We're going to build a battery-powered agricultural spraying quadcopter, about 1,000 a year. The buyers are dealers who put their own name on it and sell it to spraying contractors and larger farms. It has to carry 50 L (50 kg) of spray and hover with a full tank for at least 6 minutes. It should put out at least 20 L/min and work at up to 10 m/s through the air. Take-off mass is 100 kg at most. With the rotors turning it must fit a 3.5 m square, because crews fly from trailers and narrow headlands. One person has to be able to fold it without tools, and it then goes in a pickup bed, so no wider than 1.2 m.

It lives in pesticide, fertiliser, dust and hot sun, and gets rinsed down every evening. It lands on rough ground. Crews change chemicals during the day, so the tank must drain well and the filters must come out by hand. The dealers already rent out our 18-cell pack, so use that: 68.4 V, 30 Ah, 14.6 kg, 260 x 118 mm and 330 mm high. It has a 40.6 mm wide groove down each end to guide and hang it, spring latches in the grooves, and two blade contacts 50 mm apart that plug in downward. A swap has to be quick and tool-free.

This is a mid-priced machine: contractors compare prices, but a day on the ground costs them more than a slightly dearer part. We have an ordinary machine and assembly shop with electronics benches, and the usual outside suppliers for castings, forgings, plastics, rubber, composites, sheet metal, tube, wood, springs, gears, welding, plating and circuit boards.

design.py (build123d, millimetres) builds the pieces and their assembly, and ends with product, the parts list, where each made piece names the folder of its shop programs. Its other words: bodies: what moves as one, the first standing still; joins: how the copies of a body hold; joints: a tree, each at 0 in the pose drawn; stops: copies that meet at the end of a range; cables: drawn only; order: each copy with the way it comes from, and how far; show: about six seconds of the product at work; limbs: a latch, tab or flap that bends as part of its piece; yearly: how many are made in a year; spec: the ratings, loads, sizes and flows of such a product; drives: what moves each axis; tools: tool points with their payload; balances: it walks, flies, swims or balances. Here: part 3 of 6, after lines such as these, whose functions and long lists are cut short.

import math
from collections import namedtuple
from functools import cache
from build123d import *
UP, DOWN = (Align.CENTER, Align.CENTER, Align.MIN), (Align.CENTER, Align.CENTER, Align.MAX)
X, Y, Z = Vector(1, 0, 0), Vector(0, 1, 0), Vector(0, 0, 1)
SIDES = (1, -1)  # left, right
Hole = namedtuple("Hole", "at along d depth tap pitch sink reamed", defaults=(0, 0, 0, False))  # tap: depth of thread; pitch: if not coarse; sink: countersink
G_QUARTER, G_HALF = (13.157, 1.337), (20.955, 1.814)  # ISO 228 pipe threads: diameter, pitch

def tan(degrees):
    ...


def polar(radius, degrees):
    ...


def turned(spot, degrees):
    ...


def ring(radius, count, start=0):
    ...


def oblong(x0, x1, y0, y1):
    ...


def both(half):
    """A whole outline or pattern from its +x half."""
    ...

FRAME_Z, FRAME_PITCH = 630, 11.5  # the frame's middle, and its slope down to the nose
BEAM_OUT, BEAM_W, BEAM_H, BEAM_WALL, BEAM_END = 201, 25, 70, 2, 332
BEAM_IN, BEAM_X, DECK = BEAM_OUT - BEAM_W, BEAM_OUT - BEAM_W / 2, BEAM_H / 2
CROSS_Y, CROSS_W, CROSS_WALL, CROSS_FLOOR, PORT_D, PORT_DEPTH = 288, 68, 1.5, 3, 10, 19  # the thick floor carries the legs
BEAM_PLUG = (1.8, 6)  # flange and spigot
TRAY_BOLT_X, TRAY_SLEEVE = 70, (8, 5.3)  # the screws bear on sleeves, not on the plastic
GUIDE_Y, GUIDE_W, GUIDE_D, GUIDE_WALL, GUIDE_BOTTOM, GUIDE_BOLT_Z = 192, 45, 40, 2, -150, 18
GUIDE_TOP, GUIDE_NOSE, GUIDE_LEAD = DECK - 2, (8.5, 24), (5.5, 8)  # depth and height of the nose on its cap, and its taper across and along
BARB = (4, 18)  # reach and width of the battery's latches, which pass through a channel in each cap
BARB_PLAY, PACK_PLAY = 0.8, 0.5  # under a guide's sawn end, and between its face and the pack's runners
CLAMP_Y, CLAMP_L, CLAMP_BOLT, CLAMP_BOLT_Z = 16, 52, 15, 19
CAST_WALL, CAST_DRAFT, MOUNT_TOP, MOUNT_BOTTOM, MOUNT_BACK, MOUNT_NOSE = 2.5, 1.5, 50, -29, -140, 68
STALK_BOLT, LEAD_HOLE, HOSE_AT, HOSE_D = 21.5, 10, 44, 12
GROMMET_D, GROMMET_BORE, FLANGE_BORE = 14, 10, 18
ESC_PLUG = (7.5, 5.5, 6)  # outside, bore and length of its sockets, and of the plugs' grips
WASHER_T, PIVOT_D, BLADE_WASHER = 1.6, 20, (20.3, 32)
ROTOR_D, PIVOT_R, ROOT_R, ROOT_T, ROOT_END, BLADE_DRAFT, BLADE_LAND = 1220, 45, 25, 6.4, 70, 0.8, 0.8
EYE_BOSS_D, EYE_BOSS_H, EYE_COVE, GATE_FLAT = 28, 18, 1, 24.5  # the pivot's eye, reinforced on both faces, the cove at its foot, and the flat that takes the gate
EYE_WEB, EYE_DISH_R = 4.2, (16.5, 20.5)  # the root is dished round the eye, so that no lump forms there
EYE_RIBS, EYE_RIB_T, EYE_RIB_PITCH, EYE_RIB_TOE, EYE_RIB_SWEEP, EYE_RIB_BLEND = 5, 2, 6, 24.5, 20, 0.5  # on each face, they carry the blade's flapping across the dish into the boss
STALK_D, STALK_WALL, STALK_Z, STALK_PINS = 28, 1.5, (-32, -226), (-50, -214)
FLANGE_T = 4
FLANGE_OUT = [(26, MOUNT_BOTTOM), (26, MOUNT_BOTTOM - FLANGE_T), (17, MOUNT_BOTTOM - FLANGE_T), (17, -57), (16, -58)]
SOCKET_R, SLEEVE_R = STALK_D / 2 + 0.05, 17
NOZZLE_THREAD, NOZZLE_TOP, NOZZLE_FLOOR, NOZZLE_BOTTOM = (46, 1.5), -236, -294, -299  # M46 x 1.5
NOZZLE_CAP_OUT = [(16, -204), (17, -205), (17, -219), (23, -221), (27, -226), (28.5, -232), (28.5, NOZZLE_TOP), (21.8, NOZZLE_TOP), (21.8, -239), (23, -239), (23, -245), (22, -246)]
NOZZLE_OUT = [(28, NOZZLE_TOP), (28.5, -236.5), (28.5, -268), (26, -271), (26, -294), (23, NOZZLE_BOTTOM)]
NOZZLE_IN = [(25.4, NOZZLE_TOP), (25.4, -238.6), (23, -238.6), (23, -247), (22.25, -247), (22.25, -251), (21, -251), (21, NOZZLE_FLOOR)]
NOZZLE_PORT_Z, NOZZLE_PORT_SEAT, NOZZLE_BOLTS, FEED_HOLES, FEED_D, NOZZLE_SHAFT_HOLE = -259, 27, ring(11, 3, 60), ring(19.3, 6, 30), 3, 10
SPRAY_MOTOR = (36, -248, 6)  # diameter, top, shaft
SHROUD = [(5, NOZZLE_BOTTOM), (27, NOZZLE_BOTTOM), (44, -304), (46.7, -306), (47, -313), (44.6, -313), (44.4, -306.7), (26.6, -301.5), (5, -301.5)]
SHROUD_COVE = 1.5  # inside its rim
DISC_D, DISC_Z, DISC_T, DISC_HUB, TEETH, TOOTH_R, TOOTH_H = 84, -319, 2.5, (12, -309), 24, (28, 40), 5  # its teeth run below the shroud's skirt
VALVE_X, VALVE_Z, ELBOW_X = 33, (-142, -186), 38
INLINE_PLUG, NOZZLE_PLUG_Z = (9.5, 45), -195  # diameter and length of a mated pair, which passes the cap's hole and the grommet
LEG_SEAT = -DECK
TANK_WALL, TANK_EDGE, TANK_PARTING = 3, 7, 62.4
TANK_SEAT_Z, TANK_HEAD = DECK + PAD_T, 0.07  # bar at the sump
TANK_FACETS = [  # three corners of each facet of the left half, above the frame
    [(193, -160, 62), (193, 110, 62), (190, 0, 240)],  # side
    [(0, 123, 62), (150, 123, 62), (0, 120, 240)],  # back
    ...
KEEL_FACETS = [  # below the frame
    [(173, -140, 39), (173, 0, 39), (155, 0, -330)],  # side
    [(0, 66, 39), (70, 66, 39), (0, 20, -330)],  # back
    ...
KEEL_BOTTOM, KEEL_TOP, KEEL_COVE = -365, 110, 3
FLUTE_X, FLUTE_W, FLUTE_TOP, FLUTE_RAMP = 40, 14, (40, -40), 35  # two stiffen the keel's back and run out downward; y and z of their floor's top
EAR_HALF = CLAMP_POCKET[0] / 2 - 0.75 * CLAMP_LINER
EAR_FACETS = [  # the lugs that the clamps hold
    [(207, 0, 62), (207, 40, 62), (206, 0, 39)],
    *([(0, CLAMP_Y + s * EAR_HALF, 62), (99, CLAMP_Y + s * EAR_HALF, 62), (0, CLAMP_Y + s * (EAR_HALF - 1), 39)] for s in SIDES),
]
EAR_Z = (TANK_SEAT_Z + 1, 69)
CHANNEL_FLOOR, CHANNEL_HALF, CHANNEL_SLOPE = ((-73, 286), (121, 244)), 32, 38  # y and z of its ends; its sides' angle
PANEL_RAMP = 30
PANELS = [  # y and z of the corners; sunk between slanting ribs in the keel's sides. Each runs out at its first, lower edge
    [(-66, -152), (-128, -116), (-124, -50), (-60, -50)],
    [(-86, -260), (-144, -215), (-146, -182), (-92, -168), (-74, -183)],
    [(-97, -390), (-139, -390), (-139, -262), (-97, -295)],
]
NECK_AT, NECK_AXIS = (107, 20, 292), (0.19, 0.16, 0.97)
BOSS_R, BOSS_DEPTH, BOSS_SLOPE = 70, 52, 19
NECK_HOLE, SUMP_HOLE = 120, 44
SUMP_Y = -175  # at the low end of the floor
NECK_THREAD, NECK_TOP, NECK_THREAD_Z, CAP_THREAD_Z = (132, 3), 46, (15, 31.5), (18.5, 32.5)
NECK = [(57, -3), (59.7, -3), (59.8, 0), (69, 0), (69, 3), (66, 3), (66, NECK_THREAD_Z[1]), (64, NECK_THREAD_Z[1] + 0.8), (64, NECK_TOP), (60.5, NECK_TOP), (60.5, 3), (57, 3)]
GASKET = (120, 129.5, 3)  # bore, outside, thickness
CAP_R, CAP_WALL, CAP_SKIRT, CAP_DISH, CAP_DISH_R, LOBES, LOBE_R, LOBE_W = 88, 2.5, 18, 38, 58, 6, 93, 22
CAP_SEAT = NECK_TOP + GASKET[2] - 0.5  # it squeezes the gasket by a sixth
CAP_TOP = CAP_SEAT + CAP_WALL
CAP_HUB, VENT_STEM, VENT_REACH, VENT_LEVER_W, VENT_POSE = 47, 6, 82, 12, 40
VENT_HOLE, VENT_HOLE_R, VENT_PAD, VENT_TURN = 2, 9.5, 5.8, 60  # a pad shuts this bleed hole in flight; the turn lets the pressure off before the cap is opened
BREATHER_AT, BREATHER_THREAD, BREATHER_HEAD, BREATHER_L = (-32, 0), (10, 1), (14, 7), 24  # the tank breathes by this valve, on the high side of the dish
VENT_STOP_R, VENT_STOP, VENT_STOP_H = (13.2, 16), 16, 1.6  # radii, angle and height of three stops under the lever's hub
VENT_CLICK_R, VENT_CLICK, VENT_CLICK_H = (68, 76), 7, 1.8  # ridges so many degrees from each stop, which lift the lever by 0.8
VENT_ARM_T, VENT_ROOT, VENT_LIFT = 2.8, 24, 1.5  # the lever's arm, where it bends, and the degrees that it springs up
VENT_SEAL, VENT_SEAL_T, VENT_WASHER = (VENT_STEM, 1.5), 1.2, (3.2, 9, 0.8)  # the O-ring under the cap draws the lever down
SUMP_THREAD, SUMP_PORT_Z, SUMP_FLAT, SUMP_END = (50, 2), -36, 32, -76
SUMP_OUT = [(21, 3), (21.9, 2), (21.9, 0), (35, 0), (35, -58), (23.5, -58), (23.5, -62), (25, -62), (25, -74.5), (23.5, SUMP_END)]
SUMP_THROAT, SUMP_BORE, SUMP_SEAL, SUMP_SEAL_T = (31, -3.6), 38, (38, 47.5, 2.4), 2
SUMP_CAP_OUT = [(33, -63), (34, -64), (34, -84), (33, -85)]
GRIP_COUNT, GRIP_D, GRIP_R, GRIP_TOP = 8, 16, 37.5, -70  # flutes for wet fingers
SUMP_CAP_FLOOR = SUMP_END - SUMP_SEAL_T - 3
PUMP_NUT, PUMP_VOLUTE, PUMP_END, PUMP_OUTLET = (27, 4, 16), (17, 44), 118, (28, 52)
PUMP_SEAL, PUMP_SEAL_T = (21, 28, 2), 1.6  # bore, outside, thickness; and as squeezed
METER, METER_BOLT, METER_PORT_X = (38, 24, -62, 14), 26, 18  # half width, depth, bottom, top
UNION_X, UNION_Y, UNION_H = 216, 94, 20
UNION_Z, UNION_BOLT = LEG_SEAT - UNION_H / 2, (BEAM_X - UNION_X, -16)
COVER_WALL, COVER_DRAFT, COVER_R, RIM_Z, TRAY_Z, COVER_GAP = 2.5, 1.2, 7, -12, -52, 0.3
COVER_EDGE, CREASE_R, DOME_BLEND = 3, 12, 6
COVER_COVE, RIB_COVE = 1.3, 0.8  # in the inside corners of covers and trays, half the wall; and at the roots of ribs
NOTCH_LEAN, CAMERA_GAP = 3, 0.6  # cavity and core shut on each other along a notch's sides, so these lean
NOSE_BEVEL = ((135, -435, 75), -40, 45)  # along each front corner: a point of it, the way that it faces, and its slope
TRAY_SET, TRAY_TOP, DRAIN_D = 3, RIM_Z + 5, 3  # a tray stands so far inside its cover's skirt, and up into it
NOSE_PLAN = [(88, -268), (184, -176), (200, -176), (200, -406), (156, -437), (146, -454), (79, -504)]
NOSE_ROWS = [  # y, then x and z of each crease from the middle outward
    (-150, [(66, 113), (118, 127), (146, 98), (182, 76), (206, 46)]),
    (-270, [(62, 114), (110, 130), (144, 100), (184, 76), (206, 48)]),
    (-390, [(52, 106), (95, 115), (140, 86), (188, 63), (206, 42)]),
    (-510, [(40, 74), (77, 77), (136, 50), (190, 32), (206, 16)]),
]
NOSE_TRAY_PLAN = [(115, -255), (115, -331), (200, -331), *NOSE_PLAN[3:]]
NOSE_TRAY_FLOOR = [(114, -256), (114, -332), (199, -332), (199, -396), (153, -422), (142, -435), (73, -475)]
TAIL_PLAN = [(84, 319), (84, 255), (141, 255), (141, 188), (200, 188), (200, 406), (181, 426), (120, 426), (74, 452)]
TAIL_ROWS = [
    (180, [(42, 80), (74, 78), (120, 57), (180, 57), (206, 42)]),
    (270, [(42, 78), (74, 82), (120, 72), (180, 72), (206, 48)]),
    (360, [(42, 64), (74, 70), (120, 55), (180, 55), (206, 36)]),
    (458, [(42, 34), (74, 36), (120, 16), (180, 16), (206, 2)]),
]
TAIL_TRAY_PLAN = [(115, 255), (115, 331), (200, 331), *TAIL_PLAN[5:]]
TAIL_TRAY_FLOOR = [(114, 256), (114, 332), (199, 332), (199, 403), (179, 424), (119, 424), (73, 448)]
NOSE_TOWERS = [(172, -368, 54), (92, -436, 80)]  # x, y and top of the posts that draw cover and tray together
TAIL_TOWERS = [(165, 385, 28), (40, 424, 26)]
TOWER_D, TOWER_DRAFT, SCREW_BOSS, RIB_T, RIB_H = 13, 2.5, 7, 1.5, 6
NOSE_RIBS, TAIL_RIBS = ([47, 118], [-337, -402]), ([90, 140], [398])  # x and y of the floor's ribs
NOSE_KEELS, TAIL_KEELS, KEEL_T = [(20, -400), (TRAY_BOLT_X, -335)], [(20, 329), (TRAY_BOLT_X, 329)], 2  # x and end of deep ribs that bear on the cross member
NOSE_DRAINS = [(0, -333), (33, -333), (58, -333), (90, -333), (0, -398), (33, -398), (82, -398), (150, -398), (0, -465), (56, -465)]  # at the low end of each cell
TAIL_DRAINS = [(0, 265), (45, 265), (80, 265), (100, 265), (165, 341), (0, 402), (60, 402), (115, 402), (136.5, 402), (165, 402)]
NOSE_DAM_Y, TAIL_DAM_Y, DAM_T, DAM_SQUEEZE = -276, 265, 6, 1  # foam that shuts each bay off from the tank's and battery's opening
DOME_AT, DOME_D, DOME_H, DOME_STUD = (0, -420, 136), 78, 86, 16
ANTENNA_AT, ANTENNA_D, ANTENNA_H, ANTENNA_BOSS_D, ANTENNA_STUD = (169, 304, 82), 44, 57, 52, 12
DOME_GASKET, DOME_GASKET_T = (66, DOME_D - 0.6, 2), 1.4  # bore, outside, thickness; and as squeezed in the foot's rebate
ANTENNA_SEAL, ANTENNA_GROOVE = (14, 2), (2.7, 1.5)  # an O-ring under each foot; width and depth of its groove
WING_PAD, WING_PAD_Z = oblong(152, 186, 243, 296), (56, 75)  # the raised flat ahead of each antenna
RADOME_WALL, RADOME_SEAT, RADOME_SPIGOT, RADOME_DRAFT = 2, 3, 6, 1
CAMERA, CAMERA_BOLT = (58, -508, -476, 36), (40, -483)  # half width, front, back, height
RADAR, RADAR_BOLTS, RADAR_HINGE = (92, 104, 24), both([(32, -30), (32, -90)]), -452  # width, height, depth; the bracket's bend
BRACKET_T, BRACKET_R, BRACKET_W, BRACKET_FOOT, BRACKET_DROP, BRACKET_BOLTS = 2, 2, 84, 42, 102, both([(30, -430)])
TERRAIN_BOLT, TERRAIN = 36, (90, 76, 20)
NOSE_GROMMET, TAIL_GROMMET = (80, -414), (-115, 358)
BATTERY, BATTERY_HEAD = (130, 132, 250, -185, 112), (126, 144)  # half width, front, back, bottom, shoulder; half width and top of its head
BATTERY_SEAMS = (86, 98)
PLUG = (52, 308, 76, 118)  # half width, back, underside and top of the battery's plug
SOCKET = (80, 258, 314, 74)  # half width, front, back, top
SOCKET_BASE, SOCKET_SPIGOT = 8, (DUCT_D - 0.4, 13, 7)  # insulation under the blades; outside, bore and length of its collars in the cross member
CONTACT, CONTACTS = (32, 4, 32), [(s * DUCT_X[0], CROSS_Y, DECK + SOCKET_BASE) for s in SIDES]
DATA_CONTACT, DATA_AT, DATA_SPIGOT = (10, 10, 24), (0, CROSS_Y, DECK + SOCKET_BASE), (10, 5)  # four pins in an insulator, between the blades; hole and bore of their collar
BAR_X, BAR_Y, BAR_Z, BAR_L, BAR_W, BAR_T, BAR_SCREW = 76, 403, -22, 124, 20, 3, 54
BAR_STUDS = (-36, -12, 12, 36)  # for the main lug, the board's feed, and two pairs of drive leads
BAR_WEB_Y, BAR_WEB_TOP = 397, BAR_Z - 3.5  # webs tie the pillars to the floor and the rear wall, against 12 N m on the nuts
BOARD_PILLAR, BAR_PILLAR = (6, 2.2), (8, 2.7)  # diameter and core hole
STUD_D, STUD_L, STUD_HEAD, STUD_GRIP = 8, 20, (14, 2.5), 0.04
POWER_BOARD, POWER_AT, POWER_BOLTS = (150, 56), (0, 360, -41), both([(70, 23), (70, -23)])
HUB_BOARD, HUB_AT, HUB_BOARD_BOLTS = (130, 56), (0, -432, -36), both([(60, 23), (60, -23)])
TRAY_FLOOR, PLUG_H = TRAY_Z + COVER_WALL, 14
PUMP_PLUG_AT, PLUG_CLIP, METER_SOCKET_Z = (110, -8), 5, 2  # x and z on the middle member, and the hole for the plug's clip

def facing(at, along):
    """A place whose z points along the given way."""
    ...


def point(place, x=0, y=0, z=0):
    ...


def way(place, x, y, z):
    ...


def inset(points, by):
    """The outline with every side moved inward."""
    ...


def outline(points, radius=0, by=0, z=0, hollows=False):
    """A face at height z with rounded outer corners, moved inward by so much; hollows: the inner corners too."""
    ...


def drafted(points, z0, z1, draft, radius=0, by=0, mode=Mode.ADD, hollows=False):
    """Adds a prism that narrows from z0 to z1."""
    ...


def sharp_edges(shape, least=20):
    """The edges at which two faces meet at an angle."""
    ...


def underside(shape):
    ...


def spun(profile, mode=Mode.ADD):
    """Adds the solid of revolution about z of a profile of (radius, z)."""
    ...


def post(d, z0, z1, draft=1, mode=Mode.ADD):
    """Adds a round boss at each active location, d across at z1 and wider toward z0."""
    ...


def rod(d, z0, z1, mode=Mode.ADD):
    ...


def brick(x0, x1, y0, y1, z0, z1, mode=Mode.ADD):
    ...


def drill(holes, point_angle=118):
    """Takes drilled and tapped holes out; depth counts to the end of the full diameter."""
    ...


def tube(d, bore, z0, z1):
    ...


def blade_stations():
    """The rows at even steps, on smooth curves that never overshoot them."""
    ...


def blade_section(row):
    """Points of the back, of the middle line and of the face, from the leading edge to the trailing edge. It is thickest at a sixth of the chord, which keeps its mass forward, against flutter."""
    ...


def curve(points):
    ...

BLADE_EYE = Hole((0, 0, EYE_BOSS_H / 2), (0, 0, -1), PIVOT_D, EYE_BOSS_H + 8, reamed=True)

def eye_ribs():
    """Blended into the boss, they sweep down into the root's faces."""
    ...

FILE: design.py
@cache
def blade_moulding():
    """Solid, its root flowing into the aerofoil without a step."""
    sections = []
    for back, middle, face in map(blade_section, blade_stations()):
        trailing, leading = ([Edge.make_line(a[n], middle[n]), Edge.make_line(middle[n], b[n])] for a, b, n in ((back, face, -1), (face, back, 0)))
        sections.append(Wire([curve(back), *trailing, curve(face[::-1]), *leading]))
    with BuildPart() as blade:
        with BuildSketch():
            Circle(ROOT_R)
            Rectangle(ROOT_END, 2 * ROOT_R, align=(Align.MIN, Align.CENTER))
            split(bisect_by=Plane.YZ.offset(-GATE_FLAT), keep=Keep.TOP)
        extrude(amount=ROOT_T / 2, both=True, taper=BLADE_DRAFT)
        split(bisect_by=Plane.YZ.offset(ROOT_END - PIVOT_R), keep=Keep.BOTTOM)
        add(Solid.make_loft(sections))
        for s in SIDES:
            spun([(0, s * EYE_WEB / 2), (EYE_DISH_R[0], s * EYE_WEB / 2), (EYE_DISH_R[1], s * ROOT_T / 2), (0, s * ROOT_T / 2)], Mode.SUBTRACT)
            with BuildSketch(Plane.XZ):  # between the ribs the dish runs out to their toes
                Polygon((0, s * EYE_WEB / 2), (EYE_BOSS_D / 2, s * EYE_WEB / 2), (EYE_RIB_TOE - 1, s * ROOT_T / 2), (0, s * ROOT_T / 2), align=None)
            extrude(amount=(EYE_RIBS - 1) * EYE_RIB_PITCH / 2, both=True, mode=Mode.SUBTRACT)
            post(EYE_BOSS_D, s * EYE_WEB / 2, s * EYE_BOSS_H / 2, BLADE_DRAFT)
        feet = [edge for edge in blade.edges().filter_by(GeomType.CIRCLE) if abs(abs(edge.arc_center.Z) - EYE_WEB / 2) < 0.01 and edge.radius < EYE_BOSS_D / 2 + 1]
        fillet(feet, EYE_COVE)
        add(eye_ribs())
        for s in SIDES:  # cored from both faces
            post(PIVOT_D - 0.3, s * EYE_BOSS_H / 2, 0, 0.6, Mode.SUBTRACT)
    return blade.part


@cache
def make_anticlockwise_blade():
    """Its reamed eye takes the blade's pull, and through the ribs its flapping in forward flight.

    Flutter begins at 3400 rpm or more up to 60 C. The two blades of a rotor are paired within 0.2 g."""
    with BuildPart() as blade:
        add(blade_moulding())
        drill([BLADE_EYE])
    return blade.part


def make_clockwise_blade():
    with BuildPart() as blade:
        add(mirror(make_anticlockwise_blade(), Plane.XZ, mode=Mode.PRIVATE))
    return blade.part


# ================================================================ nozzles
STALK_HOLES = [Hole((0, STALK_D / 2, z), (0, -1, 0), 4.5, STALK_D + 1) for z in STALK_PINS]
FLANGE_IN = [(SOCKET_R + 0.5, FLANGE_OUT[-1][1]), (SOCKET_R, FLANGE_OUT[-1][1] + 0.5), (SOCKET_R, STALK_Z[0]), (FLANGE_BORE / 2, STALK_Z[0]), (FLANGE_BORE / 2, MOUNT_BOTTOM)]
FLANGE_HOLES = [*(Hole((s * STALK_BOLT, 0, MOUNT_BOTTOM), (0, 0, -1), 4.5, FLANGE_T + 0.5) for s in SIDES), Hole((0, SLEEVE_R, STALK_PINS[0]), (0, -1, 0), 4.5, 35)]

NOZZLE_CAP_IN = [(LEAD_HOLE / 2, NOZZLE_CAP_OUT[-1][1]), (LEAD_HOLE / 2, STALK_Z[1]), (SOCKET_R, STALK_Z[1]), (SOCKET_R, NOZZLE_CAP_OUT[0][1] - 0.5), (SOCKET_R + 0.5, NOZZLE_CAP_OUT[0][1])]
NOZZLE_CAP_HOLES = [Hole((0, SLEEVE_R, STALK_PINS[1]), (0, -1, 0), 4.5, 35)]
NOZZLE_SPOT = Hole((NOZZLE_PORT_SEAT + 2, 0, NOZZLE_PORT_Z), (-1, 0, 0), 18, 2)
NOZZLE_HOLES = [
    *(Hole((x, y, NOZZLE_BOTTOM), (0, 0, 1), 3.4, 5.5) for x, y in NOZZLE_BOLTS),
    *(Hole((x, y, NOZZLE_BOTTOM), (0, 0, 1), FEED_D, 5.5) for x, y in FEED_HOLES),
    Hole((NOZZLE_PORT_SEAT, 0, NOZZLE_PORT_Z), (-1, 0, 0), G_QUARTER[0], 12, 10, G_QUARTER[1]),
]


def make_stalk():
    with BuildPart() as stalk:
        add(tube(STALK_D, STALK_D - 2 * STALK_WALL, *STALK_Z))
        drill(STALK_HOLES)
    return stalk.part


def make_stalk_flange():
    with BuildPart() as flange:
        spun([*FLANGE_OUT, *FLANGE_IN])
        drill(FLANGE_HOLES)
    return flange.part


def make_nozzle_cap():
    with BuildPart() as cap:
        spun([*NOZZLE_CAP_OUT, *NOZZLE_CAP_IN])
        drill(NOZZLE_CAP_HOLES)
    return cap.part


def make_nozzle_body():
    with BuildPart() as body:
        spun([*NOZZLE_OUT, (NOZZLE_SHAFT_HOLE / 2, NOZZLE_BOTTOM), (NOZZLE_SHAFT_HOLE / 2, NOZZLE_FLOOR), *NOZZLE_IN[::-1]])
        drill([NOZZLE_SPOT], 180)
        drill(NOZZLE_HOLES)
    return body.part


def make_nozzle_shroud():
    with BuildPart() as shroud:
        spun(SHROUD)
        fillet(shroud.edges().filter_by(GeomType.CIRCLE).filter_by(lambda edge: abs(edge.radius - SHROUD[6][0]) < 0.01), SHROUD_COVE)
        for spots, d in ((NOZZLE_BOLTS, 3.4), (FEED_HOLES, FEED_D + 1)):
            with Locations(*spots):
                rod(d, NOZZLE_BOTTOM - 4, NOZZLE_BOTTOM, Mode.SUBTRACT)
    return shroud.part


def flatted(d, z0, z1, draft=0, mode=Mode.ADD):
    """A shaft, or its hole, with one flat."""
    with BuildSketch(mode=Mode.PRIVATE) as section:
        Circle(d / 2)
        split(bisect_by=Plane.YZ.offset(d / 2 - 0.6), keep=Keep.BOTTOM)
    extrude(Pos(0, 0, z0) * section.sketch, z1 - z0, dir=Z, taper=-draft, mode=mode)


def make_spray_disc():
    with BuildPart() as disc:
        post(DISC_D - 0.2, DISC_Z - DISC_T, DISC_Z, 2)
        post(DISC_HUB[0] - 1, DISC_Z - 1, DISC_HUB[1], 1)
        with BuildSketch(Plane.XY.offset(DISC_Z)):  # swept teeth that break the sheet of liquid into drops
            with PolarLocations(sum(TOOTH_R) / 2, TEETH):
                Rectangle(TOOTH_R[1] - TOOTH_R[0], 1.6, rotation=25)
        extrude(amount=TOOTH_H, taper=2)
        flatted(SPRAY_MOTOR[2] + 0.04, DISC_Z, DISC_HUB[1], 0.55, Mode.SUBTRACT)
        rod(3.4, DISC_Z - DISC_T, DISC_Z, Mode.SUBTRACT)
    return disc.part


def make_spray_motor():
    d, top, shaft = SPRAY_MOTOR
    with BuildPart() as motor:
        rod(d, NOZZLE_FLOOR, top)
        rod(LEAD_HOLE - 0.05, top, STALK_Z[1] - 2)  # sealed neck for its lead
        rod(NOZZLE_SHAFT_HOLE - 0.05, NOZZLE_FLOOR - 3, NOZZLE_FLOOR)
        rod(shaft + 0.05, NOZZLE_FLOOR - 3, NOZZLE_FLOOR + 30, Mode.SUBTRACT)
        with Locations(*NOZZLE_BOLTS):
            rod(3, NOZZLE_FLOOR, NOZZLE_FLOOR + 7, Mode.SUBTRACT)
    return motor.part


def make_spray_motor_shaft():
    with BuildPart() as shaft:
        rod(SPRAY_MOTOR[2], DISC_HUB[1] + 1, NOZZLE_FLOOR + 29.95)
        flatted(SPRAY_MOTOR[2], DISC_Z, DISC_HUB[1] + 1)
        rod(3, DISC_Z, DISC_Z + 8, Mode.SUBTRACT)
    return shaft.part


def inline_plug():
    d, length = INLINE_PLUG
    with BuildPart() as plug:
        rod(d, 0, length)
        chamfer(plug.edges().filter_by(GeomType.CIRCLE), 1.2)
    return plug.part


def make_drip_valve():
    top, bottom = VALVE_Z
    middle = (top + bottom) / 2
    with BuildPart() as valve:
        with Locations((VALVE_X, 0)):
            rod(17, bottom, top)
            rod(21, middle - 9, middle + 9)
        brick(STALK_D / 2 - 1, VALVE_X, -4, 4, middle - 4, middle + 4)
        rod(STALK_D + 3, middle - 4, middle + 4)  # its clip
        rod(STALK_D, middle - 4, middle + 4, Mode.SUBTRACT)
        with Locations((VALVE_X, 0)):
            rod(9, bottom, top, Mode.SUBTRACT)
    return valve.part


def make_nozzle_elbow():
    """Its thread points to -z and the hose goes in from +x."""
    out = ELBOW_X - NOZZLE_PORT_SEAT
    with BuildPart() as elbow:
        rod(G_QUARTER[0], -6, 0)
        extrude(outline(ring(8.6, 6)), 3)
        rod(15, 3, out + 8)
        with Locations(facing((0, 0, out), X)):
            rod(17, 0, 21)
            rod(9, 0, 21, Mode.SUBTRACT)
        rod(8.5, -6, out + 4, Mode.SUBTRACT)
    return elbow.part


# ================================================================ tank
def faceted(facets, z0, z1):
    """A block trimmed to the facets, both sides alike, with rounded edges."""
    middle = Vector(0, 0, (z0 + z1) / 2)
    with BuildPart() as body:
        brick(-300, 300, -400, 300, z0 + TANK_EDGE, z1 - TANK_EDGE)
        for corners in facets:
            for side in SIDES:
                a, b, c = (Vector(side * x, y, z) for x, y, z in corners)
                out = (b - a).cross(c - a).normalized()
                out *= math.copysign(1, out.dot(a - middle))
                if side > 0 or abs(out.X) > 1e-6:
                    split(bisect_by=Plane(origin=a - out * TANK_EDGE, z_dir=out), keep=Keep.BOTTOM)
        offset(amount=TANK_EDGE, kind=Kind.ARC)
    return body.part


def keel_panel(corners, side):
    """What a panel takes out of the keel's side; its floor stands upright, so that the mould draws."""
    (x0, _, z0), _, (x1, _, z1) = KEEL_FACETS[0]
    spots = [Vector(side * (x0 + (x1 - x0) * (z - z0) / (z1 - z0) + 0.2), y, z) for y, z in corners]
    floor = Plane(origin=spots[0], x_dir=spots[1] - spots[0], z_dir=Z.cross(spots[1] - spots[0]) * side)
    flat = [tuple(floor.to_local_coords(spot))[:2] for spot in spots]
    return Solid.make_loft([(floor.offset(out) * outline(flat, by=-out / tan(PANEL_RAMP))).outer_wire() for out in (0, 8)], ruled=True)


@cache
def tank_body():
    (y0, z0), (y1, z1) = CHANNEL_FLOOR
    floor = Plane(origin=(0, y0, z0), x_dir=X, z_dir=(0, y0 - y1, z0 - z1))
    back, rise = Plane(origin=(0, *FLUTE_TOP), x_dir=X, z_dir=(0, -1, tan(1))), 70
    with BuildPart() as body:
        add(faceted(TANK_FACETS, TANK_SEAT_Z, 330))
        with BuildSketch(floor):  # the channel over the roof
            Polygon(*both([(CHANNEL_HALF, 0), (CHANNEL_HALF + rise / tan(CHANNEL_SLOPE), rise)]), align=None)
        extrude(amount=250, both=True, mode=Mode.SUBTRACT)
        with Locations(facing(NECK_AT, NECK_AXIS)):  # seat of the filler neck
            post(2 * BOSS_R, -BOSS_DEPTH, 0, BOSS_SLOPE)
        add(faceted(KEEL_FACETS, KEEL_BOTTOM, KEEL_TOP))
        fillet([edge for edge in sharp_edges(body.part, 8) if abs(edge.bounding_box().min.Z - TANK_SEAT_Z) < 0.1], KEEL_COVE)
        add(faceted(EAR_FACETS, *EAR_Z))
        fillet([edge for edge in sharp_edges(body.part, 8) if abs((edge @ 0.5).Y - CLAMP_Y) < EAR_HALF + 1 and EAR_Z[0] - 1 < (edge @ 0.5).Z < EAR_Z[1] + 1], KEEL_COVE)
        for side in SIDES:
            flute = oblong(side * FLUTE_X - FLUTE_W / 2, side * FLUTE_X + FLUTE_W / 2, -280, 0)
            loft([back.offset(-out) * outline(flute, by=-out / tan(FLUTE_RAMP)) for out in (0, 26)], ruled=True, mode=Mode.SUBTRACT)
            for corners in PANELS:
                add(keel_panel(corners, side), mode=Mode.SUBTRACT)
    return body.part


@cache
def tank_room():
    return offset(tank_body(), -TANK_WALL, kind=Kind.ARC, mode=Mode.PRIVATE)


def make_tank():
    room = tank_room()
    with BuildPart() as tank:
        add(tank_body())
        add(room, mode=Mode.SUBTRACT)
        with Locations(facing(NECK_AT, NECK_AXIS)):
            Cylinder(NECK_HOLE / 2, 4 * TANK_WALL, mode=Mode.SUBTRACT)
        with Locations((0, SUMP_Y, KEEL_BOTTOM)):
            Cylinder(SUMP_HOLE / 2, 4 * TANK_WALL, mode=Mode.SUBTRACT)
    return tank.part


def make_filler_neck():
    with BuildPart() as neck:
        spun(NECK)
    return neck.part


def make_filler_strainer():
    with BuildPart() as basket:
        spun([(0, -70), (48, -70), (55, 3), (60, 3), (60, 5), (53.5, 5), (47, -69), (0, -69)])
        with Locations(*ring(30, 8), (0, 0)):
            rod(16, -71, -68, Mode.SUBTRACT)
    return basket.part


def make_cap_gasket():
    return tube(GASKET[1], GASKET[0], 0, GASKET[2])


def sector(radii, start, end, z0, z1, mode=Mode.ADD):
    revolve(Rot(0, 0, start) * (Plane.XZ * outline(oblong(*radii, z0, z1))), Axis.Z, end - start, mode=mode)


def cap_body(by=0):
    """The cap's outside, or the room under it."""
    with BuildPart() as body:
        with BuildSketch(Plane.XY.offset(CAP_SKIRT - by)):
            Circle(CAP_R - by)
            with PolarLocations(CAP_R - 5, LOBES, 10):  # lobes for the hand
                RectangleRounded(2 * (LOBE_R - CAP_R + 5 - by), LOBE_W - 2 * by, 4 - by)
        extrude(amount=CAP_TOP - CAP_SKIRT, taper=1)
        spun([(0, CAP_HUB - by), (19 - by / 2, CAP_HUB - by), (24 - by / 2, CAP_DISH - by), (40 + by / 3, CAP_DISH - by), (CAP_DISH_R + by / 3, CAP_TOP - by), (CAP_DISH_R + by / 3, CAP_TOP + 1), (0, CAP_TOP + 1)], Mode.SUBTRACT)
    return body.part


def cap_moulding():
    thread, core = NECK_THREAD[0] / 2, (NECK_THREAD[0] - 1.08 * NECK_THREAD[1]) / 2
    with BuildPart() as cap:
        add(cap_body())
        add(cap_body(CAP_WALL), mode=Mode.SUBTRACT)
        spun([(core + 0.15, CAP_THREAD_Z[0]), (thread + 3, CAP_THREAD_Z[0]), (thread + 3.3, CAP_SEAT + 1), (core - 0.15, CAP_SEAT + 1)])
        rod(VENT_STEM + 0.5, CAP_HUB - CAP_WALL, CAP_HUB, Mode.SUBTRACT)
        with Locations(polar(VENT_HOLE_R, VENT_POSE + VENT_TURN)):
            rod(VENT_HOLE, CAP_HUB - CAP_WALL, CAP_HUB, Mode.SUBTRACT)
        with Locations(BREATHER_AT):
            rod(BREATHER_THREAD[0] + 0.2, CAP_DISH - CAP_WALL, CAP_DISH, Mode.SUBTRACT)
        for middle in range(VENT_POSE + VENT_TURN // 2, 360, 120):
            sector(VENT_STOP_R, middle - VENT_STOP / 2, middle + VENT_STOP / 2, CAP_HUB - 1, CAP_HUB + VENT_STOP_H)
        for angle in (VENT_POSE + VENT_CLICK, VENT_POSE + VENT_TURN - VENT_CLICK):
            drafted([turned(p, angle) for p in oblong(*VENT_CLICK_R, -0.3, 0.3)], CAP_TOP + VENT_CLICK_H, CAP_TOP, -45)
    return cap.part


def make_filler_cap():
    with BuildPart() as cap:
        add(cap_moulding())
        rod(NECK_THREAD[0], *CAP_THREAD_Z, Mode.SUBTRACT)
    return cap.part


VENT_TOP, VENT_PARTING, VENT_FOOT = CAP_TOP + 4, CAP_TOP + 1, CAP_HUB - CAP_WALL - VENT_SEAL_T


def make_vent_lever():
    with BuildPart() as lever:
        spun([(0, CAP_HUB), (14.8, CAP_HUB), (15, VENT_PARTING), (14.6, VENT_TOP), (0, VENT_TOP)])
        drafted(oblong(0, VENT_REACH, -VENT_LEVER_W / 2, VENT_LEVER_W / 2), VENT_PARTING, VENT_PARTING + VENT_ARM_T, 3, 3)
        post(25, CAP_HUB, VENT_TOP - 2.5, 2, Mode.SUBTRACT)
        post(VENT_STEM, VENT_TOP - 1, VENT_FOOT, 1)
        rod(2.3, VENT_FOOT, VENT_TOP - 2, Mode.SUBTRACT)
        with PolarLocations(VENT_HOLE_R + 0.4, 3, VENT_TURN):  # pads that it rides on; one shuts the bleed hole
            post(VENT_PAD, VENT_TOP - 1, CAP_HUB, 1)
        for middle in range(0, 360, 120):  # notches that let the air out, and whose ends meet the stops
            sector((11, 17), middle - (VENT_TURN + VENT_STOP) / 2, middle + (VENT_TURN + VENT_STOP) / 2, CAP_HUB - 1, CAP_HUB + 2, Mode.SUBTRACT)
    return lever.part


def make_breather_valve():
    """Shut at rest. It lets in the 24 L/min that the pumps draw at 15 mbar, lets out at 20 mbar, and a float shuts it against liquid."""
    d, high = BREATHER_HEAD
    with BuildPart() as valve:
        rod(d, 0, high)
        chamfer(valve.edges().sort_by(Axis.Z)[-1], 1)
        rod(BREATHER_THREAD[0], -BREATHER_L, 0)
        rod(7, -BREATHER_L, -1, Mode.SUBTRACT)
        with Locations((0, 0, high / 2)):
            with PolarLocations(0, 2, angular_range=180):  # ports under its hood
                Box(d, 5, 2.5, mode=Mode.SUBTRACT)
    return valve.part


SUMP_SPOTS = [Hole((s * (SUMP_FLAT + 4), 0, SUMP_PORT_Z), (-s, 0, 0), 30, 4) for s in SIDES]
SUMP_PORTS = [Hole((s * SUMP_FLAT, 0, SUMP_PORT_Z), (-s, 0, 0), G_HALF[0], 23, 20, G_HALF[1]) for s in SIDES]


def make_sump():
    throat, z = SUMP_THROAT
    with BuildPart() as sump:
        spun([*SUMP_OUT, (SUMP_BORE / 2, SUMP_END), (SUMP_BORE / 2, z), (throat / 2, z), (throat / 2, SUMP_OUT[0][1])])
        drill(SUMP_SPOTS, 180)
        drill(SUMP_PORTS)
    return sump.part


SUMP_CAP_IN = [(25, SUMP_CAP_OUT[0][1]), (25, -74), (25.3, -74), (25.3, -77.4), (24, -77.4), (24, SUMP_END - SUMP_SEAL_T), (17.1, SUMP_END - SUMP_SEAL_T), (17.1, SUMP_CAP_FLOOR)]


def make_sump_cap():
    with BuildPart() as cap:
        spun([*SUMP_CAP_OUT, (0, SUMP_CAP_OUT[-1][1]), (0, SUMP_CAP_FLOOR), *SUMP_CAP_IN[::-1]])
        with PolarLocations(GRIP_R, GRIP_COUNT):
            rod(GRIP_D, SUMP_CAP_OUT[-1][1], GRIP_TOP, Mode.SUBTRACT)
    return cap.part


def make_sump_strainer():
    with BuildPart() as strainer:
        add(tube(34.25, 31, SUMP_CAP_FLOOR, -4))
        rod(SUMP_BORE - 0.2, -8, -4)
        rod(31, -8, -4, Mode.SUBTRACT)
        with Locations(*(facing((0, 0, SUMP_PORT_Z), w) for w in (X, Y))):
            Cylinder(9, 40, mode=Mode.SUBTRACT)
    return strainer.part


def make_pump():
    """Its inlet is a swivel nipple, which a spanner turns by its hexagon while the pump stays still. That points to -z, the outlet to +y."""
    (z, reach), (flats, low, high), (near, far) = PUMP_OUTLET, PUMP_NUT, PUMP_VOLUTE
    with BuildPart() as pump:
        rod(G_HALF[0], -12, near)
        rod(PUMP_SEAL[1], 0, low)
        extrude(hexagon(flats, low), high - low)
        rod(62, near, far)
        rod(52, far, PUMP_END)
        with Locations((0, 0, (far + PUMP_END) / 2)):
            with PolarLocations(26, 12):  # cooling ribs
                Box(5, 2.5, PUMP_END - far - 14)
        with Locations(facing((0, 0, z), Y)):
            rod(17, 0, reach)
            rod(9, 0, reach, Mode.SUBTRACT)
        rod(14, -12, near + 4, Mode.SUBTRACT)
        rod(50, near + 3, near + 20, Mode.SUBTRACT)
        rod(8.05, near + 20, near + 65, Mode.SUBTRACT)
    return pump.part


def make_pump_impeller():
    near = PUMP_VOLUTE[0]
    with BuildPart() as impeller:
        rod(44, near + 17, near + 19.95)
        rod(8, near + 17, near + 64.95)
        with Locations((0, 0, near + 10.5)):
            with PolarLocations(14, 6):
                Box(14, 2, 14, rotation=(0, 0, 25))
    return impeller.part


def make_flow_meter():
    half, deep, bottom, top = METER
    with BuildPart() as meter:
        extrude(Plane.XZ * outline(oblong(-half, half, bottom, top), 6), deep)
        with Locations(*(facing((s * METER_PORT_X, -deep / 2, bottom), -Z) for s in SIDES), *(facing((s * half, -deep / 2, UNION_Z), X * s) for s in SIDES)):
            rod(17, -1, 14)
            rod(9, -20, 14, Mode.SUBTRACT)
        with Locations(*(facing((s * METER_BOLT, 0, 0), -Y) for s in SIDES)):
            rod(4, 0, 12, Mode.SUBTRACT)
        with Locations(facing((-half, -deep / 2, METER_SOCKET_Z), -X)):  # socket of its lead
            rod(ESC_PLUG[0], -1, ESC_PLUG[2])
            rod(ESC_PLUG[1], 0, ESC_PLUG[2], Mode.SUBTRACT)
    return meter.part


def make_pump_plug():
    """Origin at its clip, which points to -z; it lies along x."""
    d, length = INLINE_PLUG
    with BuildPart() as plug:
        add(facing((-length / 2, 0, d / 2 + 1), X) * inline_plug())
        rod(8, 0, d / 2)
        rod(PLUG_CLIP - 0.2, -1, 0)
        wing, catch = PLUG_CLIP / 2 + 0.4, -CROSS_WALL  # an arrowhead, whose wings spring out behind the wall
        extrude(Plane.XZ * outline(both([(0.8, -10), (wing, catch), (wing - 0.7, catch), (0.6, -7.5), (0.6, 0)])), 1, both=True)
    return plug.part


def make_hose_union():
    """An elbow with a lug; its legs point to -x and +y, and it is alike above and below."""
    with BuildPart() as union:
        Sphere(9.5)
        for along in (-X, Y):
            with Locations(facing((0, 0, 0), along)):
                rod(17, 0, 17)
                rod(19.5, 17, 26)
        brick(UNION_BOLT[0], -4, UNION_BOLT[1] - 2, UNION_BOLT[1] + 2, -6, 6)
        brick(-8, -4, UNION_BOLT[1], 0, -6, 6)
        with Locations(UNION_BOLT):
            Cylinder(5.5, UNION_H)
            Cylinder(2.75, UNION_H, mode=Mode.SUBTRACT)
        for along in (-X, Y):
            with Locations(facing((0, 0, 0), along)):
                rod(9, -4, 26, Mode.SUBTRACT)
    return union.part


# ================================================================ covers
LEVEL = Rot(-FRAME_PITCH, 0, 0)  # what stands upright in flight, seen from the frame
DOME_SEAT = Pos(DOME_AT) * LEVEL
ANTENNA_SEATS = [Pos(s * ANTENNA_AT[0], *ANTENNA_AT[1:]) * LEVEL for s in SIDES]
NOSE_HOLES = [Hole(tuple(point(DOME_SEAT, z=10)), tuple(way(LEVEL, 0, 0, -1)), DOME_STUD + 0.5, COVER_WALL + 11)]
TAIL_HOLES = [Hole(tuple(seat.position), tuple(way(LEVEL, 0, 0, -1)), ANTENNA_STUD + 0.5, COVER_WALL + 1) for seat in ANTENNA_SEATS]


def crown(rows, by):
    """All that lies under a cover's creased top."""
    sections = [Plane.XZ.offset(-y) * outline(both([*creases, (creases[-1][0] + 10, -60)]), CREASE_R, by * 1.03, hollows=True) for y, creases in rows]
    return Solid.make_loft([section.outer_wire() for section in sections])


def mound(seat, d, by, ahead):
    """A round boss whose top is level in flight; it leans no further than the mould draws."""
    foot = Plane(origin=seat.position - Vector(0, ahead, 70))
    boss = Solid.make_loft([Wire.make_circle(d / 2 - by, Plane(seat).offset(-by)), Wire.make_circle(d / 2 - by + ahead + 1.5, foot)], ruled=True)
    return boss.fillet(COVER_COVE, boss.edges().sort_by(Axis.Z)[-1:]) if by == COVER_WALL else boss


def cover_body(plan, rows, mounds, by, bevels=()):
    """A cover's outside, or with by the room in it."""
    with BuildPart() as body:
        drafted(both(plan), RIM_Z - by, max(z for _, creases in rows for _, z in creases) + 5, COVER_DRAFT, COVER_R, by, hollows=True)
        add(crown(rows, by), mode=Mode.INTERSECT)
        if not by:
            fillet([edge for edge in sharp_edges(body.part) if (edge @ 0.5).Z > RIM_Z + 1], COVER_EDGE)
        for (x, y, z), heading, slope in bevels:
            dx, dy = polar(tan(slope), heading)
            for s in SIDES:
                split(bisect_by=Plane(origin=(s * x, y, z), z_dir=(s * dx, dy, 1)).offset(-by), keep=Keep.BOTTOM)
        if by == COVER_WALL:
            fillet([edge for edge in sharp_edges(body.part) if (edge @ 0.5).Z > RIM_Z + 1], COVER_COVE)
        add([mound(seat, d, by, ahead) for seat, d, ahead in mounds])
    return body.part


@cache
def nose_body(by=0):
    with BuildPart() as body:
        add(cover_body(NOSE_PLAN, NOSE_ROWS, [(DOME_SEAT, DOME_D, 6)], by, [NOSE_BEVEL]))
        rings = [edge for edge in sharp_edges(body.part) if edge.is_closed]
        fillet(min(rings, key=lambda edge: edge.bounding_box().min.Z), DOME_BLEND + by)
    return body.part


@cache
def tail_body(by=0):
    with BuildPart() as pads:
        for s in SIDES:
            drafted([(s * x, y) for x, y in WING_PAD], WING_PAD_Z[0], WING_PAD_Z[1] - by, 6, 6, by)
        if by == COVER_WALL:
            fillet(pads.edges().group_by(Axis.Z)[-1], COVER_COVE)
    with BuildPart() as body:
        add(cover_body(TAIL_PLAN, TAIL_ROWS, [(seat, ANTENNA_BOSS_D, 0) for seat in ANTENNA_SEATS], by))
        add(pads.part)
        if not by:
            fillet([edge for edge in sharp_edges(body.part) if edge.geom_type == GeomType.BSPLINE and (edge @ 0.5).Z > RIM_Z + 1], COVER_COVE)
    return body.part


def cover_notches(camera):
    """Where a cover sits over the frame, and round the camera."""
    reach, half = BEAM_END + BEAM_PLUG[0] + COVER_GAP, CAMERA[0] + CAMERA_GAP
    with BuildPart() as notches:
        drafted(oblong(-215, 215, -reach, reach), DECK + COVER_GAP, RIM_Z - 3, -NOTCH_LEAN)
        if camera:
            drafted(oblong(-half, half, CAMERA[1] - 6, CAMERA[2]), RIM_Z + CAMERA[3] + COVER_GAP, RIM_Z - 3, -NOTCH_LEAN)
    return notches.part


def spots_of(towers):
    return [(s * x, y, top) for x, y, top in towers for s in SIDES]


def cover_moulding(body, towers, camera):
    with BuildPart() as bosses:
        for x, y, top in spots_of(towers):
            with Locations((x, y)):
                post(SCREW_BOSS, top + 40, top, 0.7)
        add(body(COVER_WALL / 2), mode=Mode.INTERSECT)
    with BuildPart() as cover:
        add(body())
        add(body(COVER_WALL), mode=Mode.SUBTRACT)
        add(cover_notches(camera), mode=Mode.SUBTRACT)
        add(bosses.part)
        for x, y, top in spots_of(towers):
            with Locations((x, y)):
                post(2.7, top, top + 12.5, 0.5, Mode.SUBTRACT)
    return cover.part


def make_nose_cover():
    with BuildPart() as cover:
        add(cover_moulding(nose_body, NOSE_TOWERS, True))
        drill(NOSE_HOLES)
    return cover.part


def make_tail_cover():
    with BuildPart() as cover:
        add(cover_moulding(tail_body, TAIL_TOWERS, False))
        drill(TAIL_HOLES)
    return cover.part


def tray_body(plan, floor, by=0):
    """A tray's outside, or with by the room in it."""
    rows = ((floor, TRAY_Z, 0), (plan, RIM_Z, 0.1), (plan, TRAY_TOP, 0))
    with BuildPart() as body:
        loft([outline(inset(both(points), TRAY_SET + lean), COVER_R - TRAY_SET + 1, by * 1.15, z, hollows=True) for points, z, lean in rows], ruled=True)
        if by:
            split(bisect_by=Plane.XY.offset(TRAY_Z + by), keep=Keep.TOP)
        fillet(underside(body.part).edges(), COVER_COVE + COVER_WALL - by)
    return body.part


def tower_hollows(towers, by=0):
    """The wells under the towers, by so much larger."""
    with BuildPart() as wells:
        for x, y, top in spots_of(towers):
            with Locations((x, y)):
                post(TOWER_D - 2 * (COVER_WALL - by), TRAY_Z - 1, top - COVER_WALL + by, TOWER_DRAFT)
    return wells.part


def tray_notches():
    """Where a tray passes under the cross member, and under the camera."""
    reach, half = CROSS_Y + CROSS_W / 2 + COVER_GAP, CAMERA[0] + CAMERA_GAP
    with BuildPart() as notches:
        drafted(oblong(-BEAM_IN, BEAM_IN, -reach, reach), LEG_SEAT, TRAY_TOP + 1, -NOTCH_LEAN)
        drafted(oblong(-half, half, CAMERA[1] - 6, CAMERA[2] - 16), RIM_Z - COVER_GAP, TRAY_TOP + 1, -NOTCH_LEAN)
    return notches.part


def floor_rib(plan, top, draft):
    """A rib with a cove round its root, on a strip of a tray's floor."""
    with BuildPart() as rib:
        extrude(outline(plan, 0, -2 * RIB_COVE, TRAY_FLOOR), 1, -Z)
        drafted(plan, TRAY_FLOOR - 1, top, draft)
        fillet(rib.faces().filter_by(Plane.XY).sort_by(Axis.Z)[1].inner_wires().edges(), RIB_COVE)
    return rib.part

def tray(plan, floor, towers, ribs, keels, end, pillars, holes, webs=()):
    """pillars: x, y, top, diameter and core hole of the bosses for tapping screws; holes: x, y and diameter, through the floor; webs: x."""
    inside = TRAY_FLOOR
    bolts = both([(TRAY_BOLT_X, end * CROSS_Y)])
    with BuildPart() as fittings:
        for x in ribs[0]:
            add([floor_rib(oblong(s * x - RIB_T / 2, s * x + RIB_T / 2, end * 250, end * 480), inside + RIB_H, 1) for s in SIDES])
        for y in ribs[1]:
            add(floor_rib(oblong(-210, 210, y - RIB_T / 2, y + RIB_T / 2), inside + RIB_H - 0.5, 1))
        for x, y in both(keels):
            add(floor_rib(oblong(x - KEEL_T / 2, x + KEEL_T / 2, end * 250, y), LEG_SEAT, 0.7))
        for x in webs:
            add(floor_rib(oblong(x - KEEL_T / 2 - 0.2, x + KEEL_T / 2 + 0.2, BAR_WEB_Y, 480), BAR_WEB_TOP, 0.7))
        with Locations(*bolts):
            post(TRAY_SLEEVE[0] + 5, inside - 1, LEG_SEAT, 1)
        add(tray_body(plan, floor, COVER_WALL / 2), mode=Mode.INTERSECT)
    with BuildPart() as tall:
        add(tower_hollows(towers, COVER_WALL))
        for x, y, top, d, _ in pillars:
            with Locations((x, y)):
                post(d, inside - 1, top, 0.7)
    with BuildPart() as outside:  # what lies under and round the tray's walls
        brick(-220, 220, end * 240, end * 520, TRAY_Z - 5, TRAY_TOP)
        add(tray_body(plan, floor, COVER_WALL / 2), mode=Mode.SUBTRACT)
    with BuildPart() as part:
        walls = add(tray_body(plan, floor))
        for s in SIDES:  # a ledge shuts the gap to the cross member, over the leg's socket
            brick(s * (plan[1][0] - TRAY_SET - 1), s * (BEAM_IN - 0.5), end * CROSS_Y, plan[1][1] + end * (TRAY_SET + 1), TRAY_TOP - COVER_WALL, TRAY_TOP)
        fillet([edge for edge in part.edges() if abs((edge @ 0.5).Z - TRAY_TOP + COVER_WALL) < 0.01 and walls.distance_to(edge @ 0.5) < 0.01], COVER_COVE)
        add(tray_body(plan, floor, COVER_WALL), mode=Mode.SUBTRACT)
        add(tray_notches(), mode=Mode.SUBTRACT)
        add(fittings.part)
        add(tall.part - outside.part)
        add(tower_hollows(towers), mode=Mode.SUBTRACT)
        feet = [edge for edge in part.edges().filter_by(GeomType.CIRCLE) if any(math.dist((x, y), tuple(edge.arc_center)[:2]) < 0.1 for x, y, _ in spots_of(towers))]
        for z, radius in ((inside, COVER_COVE), (TRAY_Z, COVER_COVE + COVER_WALL)):
            fillet([edge for edge in feet if abs(edge.arc_center.Z - z) < 0.1], radius)
        with Locations(*spots_of(towers)):
            rod(3.8, -COVER_WALL, 0, Mode.SUBTRACT)
        for top, d, core in sorted({pillar[2:] for pillar in pillars}):
            with Locations(*(pillar[:2] for pillar in pillars if pillar[2:] == (top, d, core))):
                post(core, top, max(top - 24, TRAY_Z + 2), 0.5, Mode.SUBTRACT)
        with Locations(*bolts):
            post(TRAY_SLEEVE[0] + 0.05, LEG_SEAT, TRAY_Z, 0.5, Mode.SUBTRACT)
        for d in sorted({size for *_, size in holes}):
            with Locations(*((x, y) for x, y, size in holes if size == d)):
                rod(d, TRAY_Z, inside, Mode.SUBTRACT)
    return part.part


NOSE_WELLS = [*NOSE_TOWERS, (*CAMERA_BOLT, RIM_Z)]
HUB_PILLARS = [(HUB_AT[0] + x, HUB_AT[1] + y, HUB_AT[2], *BOARD_PILLAR) for x, y in HUB_BOARD_BOLTS]
POWER_PILLARS = [(POWER_AT[0] + x, POWER_AT[1] + y, POWER_AT[2], *BOARD_PILLAR) for x, y in POWER_BOLTS]
BAR_PILLARS = [(s * BAR_X + t * BAR_SCREW, BAR_Y, BAR_Z, *BAR_PILLAR) for s in SIDES for t in SIDES]


def drains(half):
    return [(x, y, DRAIN_D) for x, y in sorted(set(both(half)))]


def make_nose_tray():
    return tray(NOSE_TRAY_PLAN, NOSE_TRAY_FLOOR, NOSE_WELLS, NOSE_RIBS, NOSE_KEELS, -1, HUB_PILLARS, [*((x, y, 4.5) for x, y in BRACKET_BOLTS), (*NOSE_GROMMET, GROMMET_D), *drains(NOSE_DRAINS)])


def make_tail_tray():
    return tray(TAIL_TRAY_PLAN, TAIL_TRAY_FLOOR, TAIL_TOWERS, TAIL_RIBS, TAIL_KEELS, 1, POWER_PILLARS + BAR_PILLARS, [(*TAIL_GROMMET, GROMMET_D), *drains(TAIL_DRAINS)], [x for x, *_ in BAR_PILLARS])


def dam_outline(rows, start=None):
    """Across a cover's inside and up from the deck, a little larger than the room; with start, only from that x outward."""
    creases, side = rows[1][1], NOSE_PLAN[3][0]
    lean = lambda z: (z - RIM_Z) * tan(COVER_DRAFT)
    height = lambda x: next(a[1] + (b[1] - a[1]) * (x - a[0]) / (b[0] - a[0]) for a, b in zip(creases, creases[1:]) if a[0] <= x <= b[0])
    base = DECK - COVER_WALL + DAM_SQUEEZE
    ridge = max(creases, key=lambda p: p[1])
    rounded = [q for p in creases[:-1] for q in ([(x, height(x)) for x in (p[0] - 5, p[0] + 4)] if p == ridge else [p])]
    half = [*(p for p in rounded if p[0] > (start or 0)), (side - lean(height(side)), height(side)), (side - lean(base), base)]
    points = [(start + lean(base), base), (start + lean(height(start)), height(start)), *half] if start else both(half)
    return [(x, z - DECK) for x, z in inset(points, COVER_WALL - DAM_SQUEEZE)]


def dam(points):
    with BuildPart() as foam:
        extrude(outline(points), DAM_T)
    return foam.part


NOSE_DAM, TAIL_DAM = dam_outline(NOSE_ROWS), dam_outline(TAIL_ROWS, TAIL_PLAN[0][0])


def make_nose_dam():
    return dam(NOSE_DAM)


def make_tail_dam():
    return dam(TAIL_DAM)


def radome_body(d, high, by=0):
    with BuildPart() as body:
        post(d - 2 * by - 2 * (high - by) * tan(RADOME_DRAFT), RADOME_SEAT - by, high + RADOME_SEAT - by, RADOME_DRAFT)
        fillet(body.edges().sort_by(Axis.Z)[-1], 4 - by)
    return body.part


def radome(d, high):
    with BuildPart() as part:
        add(radome_body(d, high))
        add(radome_body(d, high, RADOME_WALL), mode=Mode.SUBTRACT)
    return part.part


def make_dome():
    return radome(DOME_D, DOME_H)


def make_antenna_cap():
    return radome(ANTENNA_D, ANTENNA_H)


def sensor_base(d, high, stud, groove):
    """A sensor on a foot that takes its radome; its lead leaves through the hollow stud. groove: radii and depth of the room for its seal."""
    with BuildPart() as sensor:
        rod(d - 0.6, 0, RADOME_SEAT)
        post(d - 2 * (RADOME_WALL + RADOME_SPIGOT * tan(RADOME_DRAFT)) - 0.1, RADOME_SEAT, RADOME_SEAT + RADOME_SPIGOT, RADOME_DRAFT)
        rod(d - 14, RADOME_SEAT, high - 8)
        rod(stud, -9, 0)
        rod(6, -9, 0, Mode.SUBTRACT)
        spun(oblong(*groove[:2], 0, groove[2]), Mode.SUBTRACT)
    return sensor.part


def make_dome_sensor():
    return sensor_base(DOME_D, DOME_H, DOME_STUD, (DOME_GASKET[0] / 2, DOME_D / 2, DOME_GASKET_T))


def make_dome_gasket():
    bore, d, thick = DOME_GASKET
    return tube(d, bore, 0, thick)


def make_antenna():
    return sensor_base(ANTENNA_D, ANTENNA_H, ANTENNA_STUD, (ANTENNA_SEAL[0] / 2, ANTENNA_SEAL[0] / 2 + ANTENNA_GROOVE[0], ANTENNA_GROOVE[1]))


def make_camera():
    half, front, back, high = CAMERA
    middle = RIM_Z + high / 2
    with BuildPart() as camera:
        extrude(Plane.XZ.offset(-back) * outline(oblong(-half, half, RIM_Z, RIM_Z + high), 11), back - front)
        with Locations(facing((0, front, middle), -Y)):
            rod(19, 0, 9)
            rod(13, 7, 9, Mode.SUBTRACT)
        with Locations(*(facing((s * 38, front, middle), -Y) for s in SIDES)):  # lamps
            rod(24, -2, 0, Mode.SUBTRACT)
        with Locations(*both([CAMERA_BOLT])):
            rod(3, RIM_Z, RIM_Z + 8, Mode.SUBTRACT)
    return camera.part


BRACKET_BEND = 90 - FRAME_PITCH
RADAR_FACE = Pos(0, RADAR_HINGE, TRAY_Z) * LEVEL  # on the bracket's front, where its plane meets the tray's floor
BRACKET_ANGLE = 180 - BRACKET_BEND


def make_radar_bracket():
    """Origin on the tray's floor, in the plane of the bracket's front."""
    down = Vector(0, *turned((0, -1), -FRAME_PITCH))
    with BuildPart() as bracket:
        with BuildSketch(Plane.YZ) as section:
            tip = (down.Y * BRACKET_DROP, down.Z * BRACKET_DROP)
            back = turned((BRACKET_T, 0), -FRAME_PITCH)
            knee = (BRACKET_T / tan(BRACKET_ANGLE / 2), -BRACKET_T)
            Polygon((0, 0), tip, (tip[0] + back[0], tip[1] + back[1]), knee, (BRACKET_FOOT, -BRACKET_T), (BRACKET_FOOT, 0), align=None)
            fillet(section.vertices().sort_by_distance((*knee, 0))[0], BRACKET_R)
            fillet(section.vertices().sort_by_distance((0, 0, 0))[0], BRACKET_R + BRACKET_T)
        extrude(amount=BRACKET_W / 2, both=True)
        with Locations(*((x, y - RADAR_HINGE, 0) for x, y in BRACKET_BOLTS), *(LEVEL * facing((x, 0, z), Y) for x, z in RADAR_BOLTS)):
            Cylinder(2.25, 3 * BRACKET_T, mode=Mode.SUBTRACT)
    return bracket.part


def make_front_radar():
    wide, high, deep = RADAR
    with BuildPart() as radar:
        brick(-wide / 2, wide / 2, -deep, 0, -8 - high, -8)
        chamfer(radar.edges(), 2)
        with Locations(*(facing((x, 0, z), -Y) for x, z in RADAR_BOLTS)):
            rod(4, 0, 9, Mode.SUBTRACT)
    return radar.part


def make_terrain_radar():
    with BuildPart() as radar:
        Box(*TERRAIN, align=DOWN)
        chamfer(radar.edges(), 2)
        with Locations(*both([(TERRAIN_BOLT, 0)])):
            rod(4, -9, 0, Mode.SUBTRACT)
    return radar.part


# ================================================================ supply and avionics
def make_battery():
    half, front, back, bottom, shoulder = BATTERY
    rail, (head, top), catch = GUIDE_D / 2 + 0.3, BATTERY_HEAD, GUIDE_BOTTOM - BARB_PLAY
    with BuildPart() as pack:
        extrude(outline(oblong(-half, half, front, back), 10, z=bottom), shoulder - bottom)
        chamfer(pack.faces().sort_by(Axis.Z)[0].edges(), 5)
        for z in BATTERY_SEAMS:
            extrude(outline(oblong(-half, half, front, back), 10, -1, z) - outline(oblong(-half, half, front, back), 10, 1.5, z), 2, dir=Z, mode=Mode.SUBTRACT)
        drafted(oblong(-head, head, front + 2, back + 4), shoulder - 12, top, 10, 12)
        brick(-88, 88, front + 22, back - 22, top - 30, top, Mode.SUBTRACT)  # the handle's pocket
        brick(-90, 90, GUIDE_Y - 13, GUIDE_Y + 13, top - 10, top + 2)
        drafted(oblong(-PLUG[0], PLUG[0], back - 14, PLUG[1]), PLUG[2], PLUG[3], 8, 14)
        brick(-44, 44, CROSS_Y - 12, CROSS_Y + 12, PLUG[2] - 18, PLUG[2] + 1)  # shroud of its poles and data pins
        with Locations(*CONTACTS):
            Box(*CONTACT, align=UP, mode=Mode.SUBTRACT)
        with Locations(DATA_AT):
            Box(*DATA_CONTACT, align=UP, mode=Mode.SUBTRACT)
        for s in SIDES:
            brick(s * (half - 1), s * (half + 9), GUIDE_Y - rail - 8, GUIDE_Y + rail + 8, GUIDE_BOTTOM, shoulder - 14)
            groove = both([(rail + 6, GUIDE_BOTTOM), (rail, GUIDE_BOTTOM + 16), (rail, DECK + GUIDE_NOSE[1])])  # the guide runs here, in through a flared mouth
            extrude(Pos(s * (half + 4.5), GUIDE_Y) * (Plane.YZ * outline(groove)), 4.5, both=True, mode=Mode.SUBTRACT)
            for x in range(62, 92, 8):  # cooling ribs
                brick(s * x, s * (x + 3), back - 20, back + 3, top - 16, top + 1)
            for y in (GUIDE_Y - 18, GUIDE_Y + 13):  # runners
                brick(s * half, s * (BEAM_IN - GUIDE_W - PACK_PLAY), y, y + 5, GUIDE_BOTTOM, DECK)
            brick(s * (half - 6), s * (half - 2), GUIDE_Y - 12, GUIDE_Y + 12, catch - 17, catch + 50, Mode.SUBTRACT)  # a spring latch
            for y in (GUIDE_Y - 12, GUIDE_Y + 10):
                brick(s * (half - 3), s * half, y, y + 2, catch - 17, catch + 50, Mode.SUBTRACT)
            brick(s * (half - 3), s * half, GUIDE_Y - 12, GUIDE_Y + 12, catch - 17, catch - 15, Mode.SUBTRACT)
            land = s * (BEAM_IN - GUIDE_W)  # above its barb, the leaf bears on the guide
            barb = [(s * (half - 1), catch + 10), (land, catch + 6), (land, catch), (s * (half + BARB[0]), catch), (s * (half - 1), catch - 14)]
            extrude(Plane.XZ.offset(-GUIDE_Y) * outline(barb), BARB[1] / 2, both=True)
        with Locations(*both([(44, back - 4)])):  # button and charge lamp
            rod(9, top - 24, top, Mode.SUBTRACT)
    return pack.part


def make_battery_socket():
    half, front, back, top = SOCKET
    with BuildPart() as socket:
        extrude(outline(oblong(-half, half, front, back), 8, z=DECK), top - DECK)
        brick(-44.3, 44.3, CROSS_Y - 12.3, CROSS_Y + 12.3, PLUG[2] - 18.3, top, Mode.SUBTRACT)
        with Locations(*both([(TRAY_BOLT_X, CROSS_Y)])):
            rod(5.5, DECK, top, Mode.SUBTRACT)
            rod(11, DECK + 4, top, Mode.SUBTRACT)
        with Locations(*((x, y) for x, y, _ in CONTACTS)):  # these keep the leads' ends off the cross member
            rod(SOCKET_SPIGOT[0], DECK - SOCKET_SPIGOT[2], DECK)
            rod(SOCKET_SPIGOT[1], DECK - SOCKET_SPIGOT[2], DECK + SOCKET_BASE, Mode.SUBTRACT)
        with Locations(DATA_AT[:2]):
            rod(DATA_SPIGOT[0] - 0.4, DECK - SOCKET_SPIGOT[2], DECK)
            rod(DATA_SPIGOT[1], DECK - SOCKET_SPIGOT[2], DECK + SOCKET_BASE, Mode.SUBTRACT)
        with Locations(*CONTACTS):
            Box(*CONTACT, align=UP, mode=Mode.SUBTRACT)
        with Locations(DATA_AT):
            Box(*DATA_CONTACT, align=UP, mode=Mode.SUBTRACT)
    return socket.part


def make_data_contact():
    with BuildPart() as contact:
        Box(*DATA_CONTACT, align=UP)
        with Locations((0, 0, DATA_CONTACT[2])):
            with GridLocations(4, 4, 2, 2):
                rod(1.5, -8, 0, Mode.SUBTRACT)
    return contact.part


def make_socket_contact():
    with BuildPart() as contact:
        Box(*CONTACT, align=UP)
    return contact.part


STUD_SEATS = [Hole((x, 0, BAR_T), (0, 0, -1), STUD_D - STUD_GRIP, BAR_T + 2, reamed=True) for x in BAR_STUDS]


def bar_blank():
    with BuildSketch() as blank:
        RectangleRounded(BAR_L, BAR_W, 3)
        with Locations(*both([(BAR_SCREW, 0)])):
            Circle(1.9, mode=Mode.SUBTRACT)
    return blank.face()


def make_bus_bar():
    with BuildPart() as bar:
        extrude(bar_blank(), BAR_T)
        drill(STUD_SEATS)
    return bar.part


def make_lug_stud():
    with BuildPart() as stud:
        rod(STUD_HEAD[0], -STUD_HEAD[1], 0)
        rod(STUD_D, 0, STUD_L)
    return stud.part
